**Who needs it and why**
- We sell robot gripper parts from a catalogue to small shops and labs. They pick up sawn boards, textured panels and cast plates, on which plain rubber cups leak.
- We need a sponge vacuum suction cup with a 25 mm pad, on a spring-buffered holder, with a push-in port on top.

**Work it must do**
- Lift 0.48 kg level at 0.6 bar of vacuum, with a safety factor of 4.
- Seal over steps of up to 2 mm under the pad.
- Take up at least 5 mm of height error, pressing squarely on the work with no more than 15 N.
- Carry a side load of 5 N at the pad, and still extend by itself.
- Turn no more than 2° either way. Sideways play of the holder at the pad: at most 0.3 mm.
- Duty: up to 20 picks a minute, one shift a day.

**Size and mass**
- At most 75 mm high and 50 g.
- Nothing wider than the pad, so that cups can stand close together.

**What it fits**
- Mounting thread M14 x 1, 20 mm long, in frame holes of 14.2 to 14.5 mm. Frame plates are 3 to 7 mm thick.
- Vacuum tube of 6 mm outside and 4 mm inside diameter, entering from above. It must bear a pull of 40 N and come out by hand.

**Surroundings and service**
- Dry indoor air, 5 to 40 °C, with dust and chips. Grains over 0.5 mm must stay out of the vacuum line.
- A worn pad is changed on the frame with hand tools, without losing the height setting.

**Volume and cost**
- 5,000 a year.
- Middle price: customers buy several per gripper, so cost matters, but the cup must stand daily use.

The designer's answer:

### What the lift asks of a 25 mm pad

A load of 0.48 kg with a factor of 4 needs 0.48 × 9.81 × 4 = 18.8 N. At 0.06 N/mm² that takes 314 mm², a sealed bore of 20 mm. The 25 mm pad then leaves a sponge wall of only 2.5 mm.

A free ring 10 mm high with so thin a wall could fold inward under vacuum. A flat plate with the sponge glued below it is the simplest pad, but it gives the wall no support. I put a 19.9 mm spigot inside the ring instead. It reaches down 7 mm, backs the wall, centres it and stops the squeeze at 3 mm, or 30 %. The sponge is glued on its top face only, so it can slide on the spigot.

On polished work a plain spigot face may itself seal. If the ring outside it then leaks, only a 14.6 mm circle pulls, with 10 N, a factor of about 2.1. Three slots therefore run right across the face, 2 mm wide and 0.5 mm deep, and carry the vacuum out to the sponge. Their six mouths add up to 6 mm². They leave 0.4 mm of metal below the circlip's groove, which holds only the filter.

### Let the whole air path move

The port could stay fixed on the sleeve while the rod slides below it. That needs at least 5 mm of empty space above the rod for the stroke, and a sliding seal that drags and wears. I let the fitting ride on the hollow rod instead. All seals are then static, and the tube only needs a little slack.

The spring could sit outside, between holder and pad. Its solid height is 7.2 mm, so with a 5 mm stroke it needs 12.2 mm there. The cup would be 73.8 mm high, almost all that is allowed, with the coils open to dust. Inside the sleeve, the spring uses length that the mounting thread needs anyway.

### Buffer force and stroke

The stroke is 6 mm. Stainless wire of 0.8 mm, on a mean diameter of 8.2 mm with 7 active turns, gives 70,000 × 0.8⁴ / (8 × 8.2³ × 7) = 0.93 N/mm. From 23.5 mm free, the spring is fitted at 16 mm with 7.0 N and ends at 10 mm with 12.6 N, clear of solid.

At full stroke the rod's hexagon meets the collar. Extended, the fitting's 8.3 mm neck rests on the sleeve's top, round a 7 mm bore. That ring of 15.6 mm² carries lift and spring together: 26 N, or 1.7 MPa.

### Two guides, 21 mm apart

The rod's 9.94 mm barrel runs in a 10 mm bore in the collar, and its 6.92 mm stem in the 7 mm lip on top. With 5 N at the pad, the collar takes 5 × 52 / 21 = 12.4 N and the lip 7.4 N. These are about 0.2 and 0.4 MPa. At a friction coefficient of 0.15 they drag with 3 N, and the spring's least force is 7 N, so the rod extends.

Nickel-plated brass runs in nickel-plated free-cutting steel, with grease. An aluminium sleeve would be lighter, but this piece is both bearing and stop. Between the guides the bore opens to 11.2 mm for spring and grease. Under the thread's root that leaves a 0.8 mm wall of about 30 mm². A clamp of 3 kN from the nuts puts 100 MPa in it.

### Keeping the pad from turning

A hexagonal bore would stop rotation, but it must be broached and would be a poor bearing. An M3 screw through the collar does it with one cross hole. Its 2.3 mm point runs in a 2.5 mm groove in the rod. The groove overruns the point by 0.6 mm at one end of the stroke and 0.9 mm at the other, so the screw takes no blows. The groove's floor leaves 1 mm of brass round the air passage.

The sponge grips hardest with the vacuum on and the buffer fully pressed. At a friction coefficient of 0.5 it can then pass on about (19 + 13) × 0.5 × 11 = 180 N mm, or 39 N at the point.

### Where light metal pays

The two nuts and the backing plate have no metal sliding on them in service, so they are aluminium 6061-T6. In brass the plate would weigh about 10 g more and the nuts 4 g more, which would break the 50 g limit. Hollowing the plate behind its filter saves another 1.8 g.

The nuts are 4 mm high. The sleeve has 16.6 mm of full thread, so 8.6 mm is left for the frame plate. At 17 mm across flats, their corners reach 19.6 mm, inside the pad's width.

### Chips and air flow

A wire-cloth disc with 0.42 mm openings sits in the spigot above a standard circlip. Clear of the circlip, its open area is about 40 mm². The narrowest passage, in the fitting's stud, is 2.6 mm or 5.3 mm², so the clean filter is no bottleneck.

### Made from bar, with a bought port

At 5,000 a year, bar turning needs no dies. The sleeve is turned and knurled, then cross-drilled and tapped. The rod and nuts come from hexagon bar, so their flats need no milling; only the rod's groove does. The plate is turned from both ends, and its hollow is undercut through the filter opening. The three slots in its spigot are milled. The guide screw is cold headed with a rolled thread. The sponge is punched from sheet, and the spring is coiled.

The push-in fitting is bought complete with its claw, tube seal and release ring. Making it would need a claw die and moulds that this volume doesn't repay. Filter, circlip and O-rings are bought too.

### Assembly and pad change

1. Run both nuts onto the sleeve.
2. Grease the rod, slip the spring over its stem and push both in from below.
3. Hold the spring compressed and screw the fitting, with its O-ring, into the stem. A 2.5 mm key goes in through the port. Use threadlocker and 0.8 N m.
4. Line up the groove and fit the guide screw with threadlocker.
5. Build the pad: filter, circlip, sponge, O-ring. Screw it in by hand while a spanner holds the rod's 12 mm hexagon.

The pad's M6 stud carries an O-ring squeezed radially by 20 %, so its seal doesn't depend on tightening torque. A pad change leaves the nuts alone. The upper nut passes over the 10 mm fitting when the cup is mounted. There are no cables; the one hose is the vacuum tube.

### Check against the brief

- **Lift:** to be tested. The area gives 18.8 N, just what is needed. Polished work depends on the slots in the spigot's face to keep that whole area under vacuum, so before release the lift must be tested on a polished plate.
- **Steps of 2 mm:** to be tested. The sponge can give 3 mm.
- **Height error and pressing force:** met at nominal spring load, 6 mm and 12.6 N of spring force plus about 0.2 N of weight. The spring's tolerance and guide friction share the 2.2 N left, so its drawing must cap the load.
- **Side load and return:** met for a load through the pad's centre, 3 N of drag against 7 N. At the pad's edge, the same load can put another 14 N on both the guide screw and the collar. The drag then reaches about 7 N and leaves nothing in hand, so the return must be tested there, and the guiding changed if the rod sticks.
- **Turning:** not shown. At nominal sizes, when new, play of 0.13 mm at 4.6 mm radius is 1.6° either way. Point and groove together may be only 0.06 mm looser, so their tolerances and wear must be worked out.
- **Sideways play:** met at nominal sizes only. The guides' outer ends are 26 mm apart, which allows 0.03 + 28 × 0.07 / 26 = 0.105 mm each way at the extended pad, 0.21 mm in all. Another 0.03 mm in both guides would break the limit, so both fits need close tolerances.
- **Duty and dust:** to be tested together. Where the nickel wears through, brass runs on steel, and no wiper keeps dust and chips off the greased rod. If they score it, wipers must be added.
- **Height and width:** met, 67.6 mm, with nothing wider than the 25 mm pad.
- **Mass:** met at a nominal 38.5 g. A sum with the threads plain at their major diameter gives about 42 g, so the first lot is weighed.
- **Frame and tube sizes:** met, with plates up to 8.6 mm. The thread's 20 mm include a 2 mm relief at its foot; whether that length will do is a question for the buyer.
- **Tube pull and release:** to be tested. Each lot is sampled at 45 N.
- **Grains:** met, 0.42 mm openings.
- **Temperature:** to be tested, chiefly on the sponge.
- **Pad change:** met by layout, with one spanner.
- **Cost:** not costed. Parts and assembly must be priced before release.

Three weak spots stay open. The metal spigot can touch delicate work, so I must ask the buyer whether any will be lifted. The guide screw bears on only 0.5 mm of straight groove flank, so it steadies the pad but mustn't take spanner torque; the duty test must show how that flank wears. The fitting seats on a ring of the stem only 0.26 mm wide, about 160 MPa at 0.8 N m, so that torque is a limit and belongs on the assembly drawing.

design.py (build123d, millimetres) builds the pieces and their assembly, and ends with product, the parts list, where each made piece names the folder of its shop programs. Its other words: bodies: what moves as one, the first standing still; joins: how the copies of a body hold; joints: a tree, each at 0 in the pose drawn; after: joints that move first; holds_by: the pair that keeps a setting, or hand, or load; flexible: thin and springy; stops: copies that meet at the end of a range; springs: their two ends; order: each copy with the way it comes from, and how far; show: about six seconds of the product at work; stands: false if it is held, hung or bolted down; mounted: what a wall, door or bench holds; comes_out: pulls right out; part_of: the larger machine; carries: the load of its use; yearly: how many are made in a year; spec: the ratings, loads, sizes and flows of such a product; tools: tool points with their payload.

FILE: design.py
"""Sponge vacuum cup, 25 mm pad, on a spring-buffered M14 holder with a push-in port on top."""

import math

from build123d import *


overall_h = 67.6
mount_z = 33.5  # collar top above the contact face
stroke = 6
tube_d, tube_depth = 6, 11.7  # port for 6 x 4 pneumatic tube

# Chamfers, and the blend at a turned shoulder
edge_break, lead_in, blend_r = 0.2, 0.3, 0.4

# Sponge ring
pad_d, sponge_bore, sponge_h = 25, 20, 10

# Backing plate
rim_h = 1.5
boss_d, boss_top_d, boss_h = 14, 12, 3
spigot_d, spigot_h = sponge_bore - 0.1, 7  # centres the sponge and limits its squeeze to 30 %
vent_w, vent_h, vents = 2, 0.5, 3  # slots across the spigot's face, which carry the vacuum out to the sponge
pad_stud_d, pad_stud_pitch, pad_stud_h, pad_stud_chamfer = 6, 1, 5.5, 0.7  # M6
pad_neck_d, neck_h = 4.6, 1.5  # thread relief, which holds the O-ring
pad_air_d = 3
recess_d, recess_h = 14, 2.7  # leaves the filter 0.2 of play, so that the circlip always finds its groove
clip_groove_d, clip_groove_w, clip_land = 14.6, 1.1, 0.9  # groove for a DIN 472 circlip 14 x 1
plenum_d, plenum_h = 12.5, 4.3  # spreads the suction over the whole filter
hollow_d, ledge_h = 17.5, 0.8  # hollow in the spigot, behind the filter's ledge
pocket_d, pocket_h = 10.5, 3  # hollow in the boss

# Circlip, filter disc and O-rings
clip_t, clip_back_w, clip_offset = 1, 1.9, 0.3
clip_eye_d, clip_lug_d, clip_eye_r, clip_eye_angle = 1.7, 3.2, 5.6, 28
filter_d, filter_open_d, filter_t = 13.8, 12.2, 0.6
mesh_pitch, mesh_opening, mesh_t = 0.635, 0.42, 0.4
cord_d, cord_gap = 1, 0.8  # O-rings are squeezed 20 %
pad_ring_bore = 4.5
port_ring_bore = 4

# Sleeve; steel under its nickel, in which the greased brass rod runs
mount_d, mount_pitch, mount_h = 14, 1, 20  # M14 x 1, for a frame hole of 14.2 to 14.5
relief_d, relief_h = 12.6, 2
mount_chamfer = (mount_d - relief_d) / 2
collar_d, collar_h, collar_chamfer = 16, 6.2, 0.4
knurl_teeth, knurl_depth = 50, 0.35  # straight knurl DIN 82 RAA 1, with 90 degree grooves
sleeve_bore = 10  # lower guide
chamber_d, chamber_ramp = 11.2, 1.7  # relief between the guides, which holds the spring and the grease
lip_bore, lip_h = 7, 3  # upper guide and spring seat
screw_seat_d, screw_seat_r = 5.2, 7.5

# Nuts; light alloy under their nickel
nut_af, nut_h = 17, 4
hex_chamfer_angle = 30

# Spring, guided on the rod's stem: 0.93 N/mm, 7.0 N fitted and 12.6 N at full stroke
spring_wire, spring_d, spring_coils, spring_free, spring_fitted = 0.8, 9, 7, 23.5, 16

# Guide screw
screw_d, screw_pitch = 3, 0.5  # M3
screw_head_d, screw_head_h = 5, 2.4
screw_slot_w, screw_slot_h = 1, 1
screw_thread_h = screw_seat_r - sleeve_bore / 2  # through the whole wall of the collar
screw_point_d, screw_point_h = 2.3, 1.1  # dog point
screw_blank_d = screw_d - 0.65 * screw_pitch
screw_sink_d = 4.2  # 90 degree countersink in the collar, which takes the unthreaded neck so that the head seats
screw_sink_h = (screw_sink_d - screw_d) / 2

# Heights in the assembly
pad_top_z = sponge_h + rim_h + boss_h
sleeve_top_z = mount_z + mount_h
screw_z = mount_z - collar_h / 2
spring_top_z = sleeve_top_z - lip_h
spring_z = spring_top_z - spring_fitted
chamber_low = spring_z - mount_z  # above the collar; the lower guide ends where the extended barrel does
clip_z = sponge_h - spigot_h + clip_land
nut_z = 39.5

# Angles about the axis, and of the screw's slot
screw_azimuth, screw_slot_angle, clip_angle = -11, 14, 76

# Push-in fitting, bought as a unit (POC6-M5 type): its body, with claw, back ring and tube seal inside, and its release ring.
# Each lot is sampled: the tube bears a tug of 45 N, and the ring takes 3 N or more and springs back.
fitting_d, fitting_h = 10, 11.3
fitting_neck_d, fitting_neck_h = 8.3, 1.3  # rests on the sleeve: the stop that carries the load
mouth_d, roll_h = 9, 1.6  # the rolled mouth
guide_d, guide_h = 8.6, 0.3  # rim of the guide ring, which stands out of the mouth
port_stud_d, port_stud_pitch, port_stud_h, port_stud_chamfer = 5, 0.8, 4, 0.4  # M5
port_neck_d, port_neck_h = 4, 1.4  # holds the O-ring
port_air_d, key_af = 2.6, 2.56  # air passage, and the socket for a 2.5 mm hexagon key (ISO 2936)
port_h = overall_h - sleeve_top_z
port_play = 0.2  # round the tube and the release ring
tube_bore, tube_stop = tube_d + port_play, port_h - tube_depth
release_d, release_travel, release_mouth = 7.5, 1, 0.4
flange_d, flange_h = 10, port_h - fitting_h - guide_h - release_travel
release_h, barb_d, barb_h = 6.5, 8.2, 1  # the barb keeps the ring in the body

# Rod
rod_h = sleeve_top_z - pad_top_z
foot_d, foot_h = 11, 1.5
rod_af = 12
rod_hex_top = mount_z - collar_h - stroke - pad_top_z  # meets the collar at full stroke
barrel_d, barrel_top = sleeve_bore - 0.06, spring_z - pad_top_z
stem_d = lip_bore - 0.08
rod_air_d = port_stud_d - port_stud_pitch
pad_gland_d, port_gland_d, gland_h = pad_neck_d + 2 * cord_gap, port_neck_d + 2 * cord_gap, 1.4
pad_tap_h, port_tap_h = pad_stud_h + 1.5 * pad_stud_pitch, port_stud_h + 1.5 * port_stud_pitch
pad_drill_h = 32  # the tap drill of the pad end runs on as the air passage
groove_w, groove_floor_r = 2.5, 3.5  # blind, so that it stays clear of the air passage
groove_edge_r, groove_edge_angle = 4.6, 45  # its edges are chamfered from here outward, so that they don't scrape the sleeve
groove_low, groove_high = rod_hex_top + 2.3, screw_z - pad_top_z + 0.5  # centres of its ends; it overruns the stroke

UP = (Align.CENTER, Align.CENTER, Align.MIN)
DOWN = (Align.CENTER, Align.CENTER, Align.MAX)


def rim(builder, d, z):
    """The round edge of diameter d at height z."""
    return [e for e in builder.edges().filter_by(GeomType.CIRCLE) if abs(2 * e.radius - d) < 1e-4 and abs(e.arc_center.Z - z) < 1e-4]


def add_round(d, low, high, mode=Mode.ADD):
    """A cylinder on the axis between two heights."""
    with Locations((0, 0, low)):
        Cylinder(d / 2, high - low, align=UP, mode=mode)


def cut_round(d, low, high):
    add_round(d, low, high, Mode.SUBTRACT)


def hex_corner(af):
    """The radius of a hexagon's corners, and how far its chamfer drops there."""
    r = af / math.sqrt(3)
    return r, (r - af / 2) * math.tan(math.radians(hex_chamfer_angle))


def hexagon(af, low, high):
    """A hexagon, chamfered at both ends, with a flat toward -y."""
    r, drop = hex_corner(af)
    with BuildPart() as bar:
        with BuildSketch(Plane.XY.offset(low)):
            RegularPolygon(af / 2, 6, major_radius=False)
        extrude(amount=high - low)
        with BuildSketch(Plane.XZ):
            Polygon((0, low), (af / 2, low), (2 * r - af / 2, low + 2 * drop), (2 * r - af / 2, high - 2 * drop), (af / 2, high), (0, high), align=None)
        revolve(axis=Axis.Z, mode=Mode.INTERSECT)
    return bar.part


def make_sponge_ring():
    with BuildPart() as ring:
        add_round(pad_d, 0, sponge_h)
        cut_round(sponge_bore, 0, sponge_h)
    return ring.part


def make_backing_plate():
    """z = 0 is the face that the sponge is glued to."""
    seat = rim_h + boss_h
    tip, floor = seat + pad_stud_h, recess_h - spigot_h
    with BuildPart() as plate:
        add_round(spigot_d, -spigot_h, 0)
        add_round(pad_d, 0, rim_h)
        with Locations((0, 0, rim_h)):
            Cone(boss_d / 2, boss_top_d / 2, boss_h, align=UP)
        add_round(pad_neck_d, seat, seat + neck_h)
        add_round(pad_stud_d, seat + neck_h, tip)
        cut_round(recess_d, -spigot_h, floor)
        cut_round(clip_groove_d, clip_land - spigot_h, clip_land + clip_groove_w - spigot_h)
        cut_round(plenum_d, floor, floor + plenum_h)
        cut_round(hollow_d, floor + ledge_h, floor + plenum_h)
        cut_round(pocket_d, floor + plenum_h, floor + plenum_h + pocket_h)
        cut_round(pad_air_d, floor, tip)
        chamfer(rim(plate, pad_stud_d, tip), pad_stud_chamfer)
        chamfer(rim(plate, spigot_d, -spigot_h) + rim(plate, recess_d, -spigot_h), lead_in)
        chamfer(rim(plate, pad_d, rim_h) + rim(plate, pad_d, 0), edge_break)
        for k in range(vents):
            with Locations(Location((0, 0, -spigot_h), (0, 0, 180 / vents * k))):
                Box(pad_d, vent_w, vent_h, align=UP, mode=Mode.SUBTRACT)
    return plate.part


def make_filter_disc():
    """Wire cloth in a bound edge."""
    count = int(filter_open_d / mesh_pitch)
    with BuildPart() as disc:
        with BuildSketch(Plane.XY.offset((filter_t - mesh_t) / 2)):
            Circle(filter_d / 2)
            with GridLocations(mesh_pitch, mesh_pitch, count, count):
                Rectangle(mesh_opening, mesh_opening, mode=Mode.SUBTRACT)
            Circle(filter_open_d / 2, mode=Mode.INTERSECT)
        extrude(amount=mesh_t)
        with BuildSketch():
            Circle(filter_d / 2)
            Circle(filter_open_d / 2, mode=Mode.SUBTRACT)
        extrude(amount=filter_t)
    return disc.part


def make_circlip():
    """DIN 472 14 x 1 as it sits in its groove, open toward +x."""
    a = math.radians(clip_eye_angle)
    eyes = [(clip_eye_r * math.cos(a), side * clip_eye_r * math.sin(a)) for side in (1, -1)]
    with BuildPart() as clip:
        with BuildSketch():
            Circle(clip_groove_d / 2)
            with Locations((clip_offset, 0)):
                Circle(clip_groove_d / 2 - clip_back_w + clip_offset, mode=Mode.SUBTRACT)
            Polygon((0, 0), (2 * eyes[1][0], 2 * eyes[1][1]), (2 * eyes[0][0], 2 * eyes[0][1]), align=None, mode=Mode.SUBTRACT)
            with Locations(*eyes):
                Circle(clip_lug_d / 2)
                Circle(clip_eye_d / 2, mode=Mode.SUBTRACT)
        extrude(amount=clip_t)
    return clip.part


def o_ring(bore):
    with BuildPart() as ring:
        Torus((bore + cord_d) / 2, cord_d / 2)
    return ring.part


def make_pad_o_ring():
    return o_ring(pad_ring_bore)


def make_port_o_ring():
    return o_ring(port_ring_bore)


def make_rod():
    """z = 0 is the face that the pad seats on; the guide groove faces -y."""
    with BuildPart() as rod:
        add_round(foot_d, 0, foot_h)
        add(hexagon(rod_af, foot_h, rod_hex_top))
        add_round(barrel_d, rod_hex_top, barrel_top)
        add_round(stem_d, barrel_top, rod_h)
        cut_round(rod_air_d, 0, rod_h)
        cut_round(pad_stud_d - pad_stud_pitch, 0, pad_drill_h)
        cut_round(pad_stud_d, 0, pad_tap_h)
        cut_round(pad_gland_d, 0, gland_h)
        cut_round(port_stud_d, rod_h - port_tap_h, rod_h)
        cut_round(port_gland_d, rod_h - gland_h, rod_h)
        chamfer(rim(rod, barrel_d, barrel_top) + rim(rod, pad_gland_d, 0), lead_in)
        chamfer(rim(rod, foot_d, 0) + rim(rod, stem_d, rod_h) + rim(rod, port_gland_d, rod_h), edge_break)
        fillet(rim(rod, barrel_d, rod_hex_top), blend_r)
        for start, taper in ((groove_floor_r, 0), (groove_edge_r, -groove_edge_angle)):
            with BuildSketch(Plane.XZ.offset(start)):
                with Locations((0, (groove_low + groove_high) / 2)):
                    SlotCenterToCenter(groove_high - groove_low, groove_w, rotation=90)
            extrude(amount=barrel_d / 2 + edge_break - start, taper=taper, mode=Mode.SUBTRACT)
    return rod.part


def make_sleeve():
    """z = 0 is the top of the collar; the guide screw's hole faces -y."""
    with BuildPart() as sleeve:
        add_round(collar_d, -collar_h, 0)
        add_round(relief_d, 0, relief_h)
        with Locations((0, 0, relief_h)):
            Cone(relief_d / 2, mount_d / 2, mount_chamfer, align=UP)
        add_round(mount_d, relief_h + mount_chamfer, mount_h)
        cut_round(sleeve_bore, -collar_h, chamber_low)
        with Locations((0, 0, chamber_low)):
            Cone(sleeve_bore / 2, chamber_d / 2, chamber_ramp, align=UP, mode=Mode.SUBTRACT)
        cut_round(chamber_d, chamber_low + chamber_ramp, mount_h - lip_h)
        cut_round(lip_bore, mount_h - lip_h, mount_h)
        chamfer(rim(sleeve, mount_d, mount_h), mount_chamfer)
        chamfer(rim(sleeve, sleeve_bore, -collar_h) + rim(sleeve, lip_bore, mount_h - lip_h), lead_in)
        chamfer(rim(sleeve, collar_d, 0) + rim(sleeve, collar_d, -collar_h), collar_chamfer)
        fillet(rim(sleeve, relief_d, 0), blend_r)
        with BuildSketch():
            with PolarLocations(collar_d / 2, knurl_teeth, start_angle=180 / knurl_teeth):
                RegularPolygon(knurl_depth, 4)
        extrude(amount=-collar_h, mode=Mode.SUBTRACT)
        for d, start in ((screw_d, 0), (screw_seat_d, screw_seat_r)):
            with BuildSketch(Plane.XZ.offset(start)):
                with Locations((0, -collar_h / 2)):
                    Circle(d / 2)
            extrude(amount=collar_d / 2, mode=Mode.SUBTRACT)
        with Locations(Location((0, -screw_seat_r, -collar_h / 2), (90, 0, 0))):
            Cone(screw_d / 2, screw_sink_d / 2, screw_sink_h, align=DOWN, mode=Mode.SUBTRACT)
    return sleeve.part


def make_nut():
    with BuildPart() as nut:
        add(hexagon(nut_af, 0, nut_h))
        cut_round(mount_d, 0, nut_h)
        chamfer(rim(nut, mount_d, 0) + rim(nut, mount_d, nut_h), lead_in)
    return nut.part


def make_spring():
    with BuildPart() as spring:
        add_round(spring_d, 0, spring_fitted)
        cut_round(spring_d - 2 * spring_wire, 0, spring_fitted)
    return spring.part


def make_guide_screw():
    """z = 0 is the underside of the head."""
    tip = -screw_thread_h - screw_point_h
    with BuildPart() as screw:
        add_round(screw_head_d, 0, screw_head_h)
        add_round(screw_blank_d, -screw_pitch, 0)
        add_round(screw_d, -screw_thread_h, -screw_pitch)
        add_round(screw_point_d, tip, -screw_thread_h)
        fillet(rim(screw, screw_head_d, screw_head_h), edge_break)
        chamfer(rim(screw, screw_point_d, tip), edge_break)
        with Locations((0, 0, screw_head_h)):
            Box(screw_head_d, screw_slot_w, screw_slot_h, align=DOWN, mode=Mode.SUBTRACT)
    return screw.part


def make_fitting_body():
    """The fixed part of the push-in fitting. z = 0 is the underside of its neck."""
    barb_z = port_h - release_h
    with BuildPart() as body:
        add_round(port_stud_d, -port_stud_h, -port_neck_h)
        add_round(port_neck_d, -port_neck_h, 0)
        add_round(fitting_neck_d, 0, fitting_neck_h)
        with BuildSketch(Plane.XZ):
            with BuildLine():
                roll = TangentArc((fitting_d / 2, fitting_h - roll_h), (mouth_d / 2, fitting_h), tangent=(0, 1))
                Polyline(roll @ 1, (0, fitting_h), (0, fitting_neck_h), (fitting_d / 2, fitting_neck_h), roll @ 0)
            make_face()
        revolve(axis=Axis.Z)
        add_round(guide_d, fitting_h, fitting_h + guide_h)
        cut_round(port_air_d, -port_stud_h, tube_stop)
        cut_round(tube_bore, tube_stop, barb_z)
        cut_round(barb_d + port_play, barb_z - release_travel - port_play, barb_z + barb_h)
        cut_round(release_d + port_play, barb_z, port_h)
        chamfer(rim(body, port_stud_d, -port_stud_h), port_stud_chamfer)
        fillet(rim(body, fitting_d, fitting_neck_h), blend_r)
        fillet(rim(body, guide_d, fitting_h + guide_h), edge_break)
        with BuildSketch():
            RegularPolygon(key_af / 2, 6, major_radius=False)
        extrude(amount=tube_stop, mode=Mode.SUBTRACT)
    return body.part


def make_release_ring():
    """The moving part of the push-in fitting. z = 0 is its lower end."""
    with BuildPart() as ring:
        add_round(barb_d, 0, barb_h)
        add_round(release_d, barb_h, release_h - flange_h)
        add_round(flange_d, release_h - flange_h, release_h)
        cut_round(tube_bore, 0, release_h)
        fillet(rim(ring, tube_bore, release_h), release_mouth)
        fillet(rim(ring, flange_d, release_h) + rim(ring, flange_d, release_h - flange_h), edge_break)
    return ring.part


if __name__ == "__main__":
    turned = Rot(0, 0, screw_azimuth)
    port = Pos(0, 0, sleeve_top_z)
    nut = make_nut()
    assembly = Compound(children=[
        Pos(0, 0, mount_z) * turned * make_sleeve(),  # Sleeve-1
        turned * Pos(0, -screw_seat_r, screw_z) * Rot(90, 0, 0) * Rot(0, 0, -screw_slot_angle) * make_guide_screw(),  # Guide screw-1
        *[Location((0, 0, nut_z + k * nut_h), (0, 0, 30)) * nut for k in range(2)],  # Nut
        Pos(0, 0, spring_z) * make_spring(),  # Spring-1
        Pos(0, 0, pad_top_z) * turned * make_rod(),  # Rod-1
        port * make_fitting_body(),  # Fitting body-1
        port * Pos(0, 0, -gland_h / 2) * make_port_o_ring(),  # Port O-ring-1
        Pos(0, 0, overall_h - release_h) * make_release_ring(),  # Release ring-1
        Pos(0, 0, sponge_h) * make_backing_plate(),  # Backing plate-1
        Pos(0, 0, pad_top_z + gland_h / 2) * make_pad_o_ring(),  # Pad O-ring-1
        Pos(0, 0, clip_z + clip_t) * make_filter_disc(),  # Filter disc-1
        Location((0, 0, clip_z), (0, 0, clip_angle)) * make_circlip(),  # Circlip-1
        Location() * make_sponge_ring(),  # Sponge ring-1
    ])


def thread(male, d, pitch, low, high):
    return {"male": male, "d": d, "pitch": pitch, "from": [0, 0, low], "to": [0, 0, high]}


vacuum_bar = 0.6
holding_newtons = vacuum_bar / 10 * math.pi * sponge_bore ** 2 / 4
payload_kg = round(holding_newtons / 4 / 9.81, 2)  # safety factor 4 for a level lift
fitting = f"push-in fitting POC{tube_d}-M{port_stud_d}, round body with inside hexagon, for {tube_d} mm tube, ISO 14743, -1 to 10 bar"
above, below = [0, 0, 1], [0, 0, -1]
screw_way = [math.sin(math.radians(screw_azimuth)), -math.cos(math.radians(screw_azimuth)), 0]
nut_down = 360 * (nut_z - mount_z) / mount_pitch
nut_up = 360 * (sleeve_top_z - nut_z) / mount_pitch  # both nuts are off the thread

product = {
    "name": "Sponge vacuum cup 25 mm on a spring-buffered M14 holder",
    "yearly": 5000,
    "pieces": {
        "Sleeve": {"folder": "sleeve", "material": "free-cutting steel 11SMnPb30", "finish": "nickel", "threads": [
            thread(True, mount_d, mount_pitch, relief_h, mount_h),
            {"male": False, "d": screw_d, "pitch": screw_pitch, "from": [0, screw_sink_h - screw_seat_r, -collar_h / 2], "to": [0, -sleeve_bore / 2, -collar_h / 2]}]},
        "Guide screw": {"folder": "guide_screw", "material": "cold-heading steel C10C", "finish": "nickel", "threads": [
            thread(True, screw_d, screw_pitch, -screw_thread_h, -screw_pitch)]},
        "Nut": {"folder": "nut", "material": "aluminium 6061-T6", "finish": "nickel", "threads": [thread(False, mount_d, mount_pitch, 0, nut_h)]},
        "Spring": {"folder": "spring", "material": "stainless steel 304", "finish": "stainless steel"},
        "Rod": {"folder": "rod", "material": "brass C360", "finish": "nickel", "threads": [
            thread(False, pad_stud_d, pad_stud_pitch, gland_h, pad_tap_h),
            thread(False, port_stud_d, port_stud_pitch, rod_h - port_tap_h, rod_h - gland_h)]},
        "Fitting body": {"bought": fitting, "material": "brass C360", "finish": "nickel", "grams": 3.5, "threads": [
            thread(True, port_stud_d, port_stud_pitch, -port_stud_h, -port_neck_h)]},
        "Release ring": {"bought": fitting, "material": "acetal (POM)", "finish": "black plastic", "grams": 0.2},
        "Port O-ring": {"bought": f"ORING {port_ring_bore}x{cord_d}", "material": "rubber NBR"},
        "Backing plate": {"folder": "backing_plate", "material": "aluminium 6061-T6", "finish": "black anodised", "threads": [
            thread(True, pad_stud_d, pad_stud_pitch, rim_h + boss_h + neck_h, rim_h + boss_h + pad_stud_h)]},
        "Pad O-ring": {"bought": f"ORING {pad_ring_bore}x{cord_d}", "material": "rubber NBR"},
        "Filter disc": {"bought": "bound-edge filter disc 13.8 x 0.6, 40 mesh wire cloth", "material": "stainless steel 304", "finish": "stainless steel", "grams": 0.3},
        "Circlip": {"bought": "internal circlip DIN 472 14 x 1", "material": "stainless spring steel 301", "finish": "stainless steel", "grams": 0.5, "flexible": True},
        "Sponge ring": {"folder": "sponge_ring", "material": "foam", "finish": "black foam"},
    },
    "bodies": {
        "sleeve": ["Sleeve-1", "Guide screw-1", "Spring-1"],
        "rod": ["Rod-1", "Fitting body-1", "Port O-ring-1", "Backing plate-1", "Pad O-ring-1", "Filter disc-1", "Circlip-1", "Sponge ring-1"],
        "lower nut": ["Nut-1"],
        "upper nut": ["Nut-2"],
        "release ring": ["Release ring-1"],
    },
    "joins": [
        ["Sponge ring-1", "Backing plate-1", "glue"],  # on its top face only: it slides on the spigot as it is squeezed
        ["Guide screw-1", "Sleeve-1", "glue"],  # threadlocker, at 0.3 N m
        ["Fitting body-1", "Rod-1", "glue"],  # threadlocker, at 0.8 N m
        ["Circlip-1", "Backing plate-1", "snap"],
    ],
    "joints": [
        {"name": "buffer", "type": "slide", "on": "sleeve", "moves": "rod", "at": [0, 0, mount_z], "axis": above, "range": [0, stroke]},
        {"name": "lower nut", "type": "screw", "on": "sleeve", "moves": "lower nut", "at": [0, 0, nut_z], "axis": above, "pitch": mount_pitch,
         "range": [-nut_down, nut_up], "after": {"upper nut": nut_up}, "comes_out": True},
        {"name": "upper nut", "type": "screw", "on": "sleeve", "moves": "upper nut", "at": [0, 0, nut_z + nut_h], "axis": above, "pitch": mount_pitch,
         "range": [-nut_down, nut_up], "after": {"lower nut": -nut_down}, "comes_out": True},
        {"name": "release", "type": "slide", "on": "rod", "moves": "release ring", "at": [0, 0, overall_h], "axis": above, "range": [-release_travel, 0],
         "holds_by": ["Fitting body-1", "Release ring-1"]},  # the fitting's own claw pushes it back
    ],
    "stops": [
        {"joint": "buffer", "at": 0, "between": ["Fitting body-1", "Sleeve-1"]},
        {"joint": "buffer", "at": stroke, "between": ["Rod-1", "Sleeve-1"]},
        {"joint": "lower nut", "at": -nut_down, "between": ["Nut-1", "Sleeve-1"]},
        {"joint": "upper nut", "at": -nut_down, "between": ["Nut-2", "Nut-1"]},
        {"joint": "release", "at": 0, "between": ["Release ring-1", "Fitting body-1"]},
        {"joint": "release", "at": -release_travel, "between": ["Release ring-1", "Fitting body-1"]},
    ],
    "springs": [{"copy": "Spring-1", "from": ["sleeve", [0, 0, spring_top_z]], "to": ["rod", [0, 0, spring_z]]}],
    # No drives, wires or boards: the only supply is vacuum, through the tube that is pushed into the port.
    "tools": [{"on": "Sponge ring-1", "at": [0, 0, 0], "payload_kg": payload_kg}],
    "order": [
        {"put": ["Sleeve-1"]},
        {"put": ["Nut-1"], "from": above, "travel": 20},
        {"put": ["Nut-2"], "from": above, "travel": 20},
        {"put": ["Spring-1"], "from": below, "travel": 30},
        {"put": ["Rod-1"], "from": below, "travel": 30},  # with lithium grease NLGI 2 on barrel, stem and groove, and in the spring chamber
        {"group": "fitting", "steps": [
            {"put": ["Fitting body-1", "Release ring-1"]},
            {"put": ["Port O-ring-1"], "from": below, "travel": 10}]},
        {"put": ["@fitting"], "from": above, "travel": 15},  # with a key through the port, while the spring is held compressed
        {"put": ["Guide screw-1"], "from": screw_way, "travel": 10},
        {"group": "pad", "steps": [
            {"put": ["Backing plate-1"]},
            {"put": ["Filter disc-1"], "from": below, "travel": 10},
            {"put": ["Circlip-1"], "from": below, "travel": 10},
            {"put": ["Sponge ring-1"], "from": below, "travel": 15},
            {"put": ["Pad O-ring-1"], "from": above, "travel": 10}]},
        {"put": ["@pad"], "from": below, "travel": 15},  # hand tight, with a spanner on the rod's hexagon
    ],
    "show": [
        {"move": {"lower nut": -nut_down / 2, "upper nut": nut_down / 2}, "seconds": 1.2},  # the nuts open for the frame
        {"move": {"release": -release_travel}, "seconds": 0.4},  # the port is opened
        {"move": {"release": 0}, "seconds": 0.4},
        {"move": {"buffer": stroke}, "seconds": 0.9},  # the pad is pressed onto the work
        {"move": {"buffer": 0}, "seconds": 0.7},
        {"move": {"buffer": stroke}, "seconds": 0.9},  # the pad is pressed onto the work
        {"move": {"buffer": 0}, "seconds": 0.7},
        {"move": {"lower nut": 0, "upper nut": 0}, "seconds": 1.2},
    ],
    "carries": [{"on": ["Backing plate-1"], "newtons": round(holding_newtons)}],
    "stands": False,
    "mounted": ["Sleeve-1"],  # the gripper frame is clamped between the two nuts
    "part_of": "robot vacuum gripper",
    "spec": {
        "size": [pad_d, pad_d, overall_h],
        "grams": 38.5,
        "mates": [["Sleeve-1", f"M{mount_d}x{mount_pitch}"]],
        "flows": [{"of": "air", "bar": -vacuum_bar, "in": [0, 0, 1], "out": [0, 0, overall_h - 1], "bore": port_air_d}],
    },
}
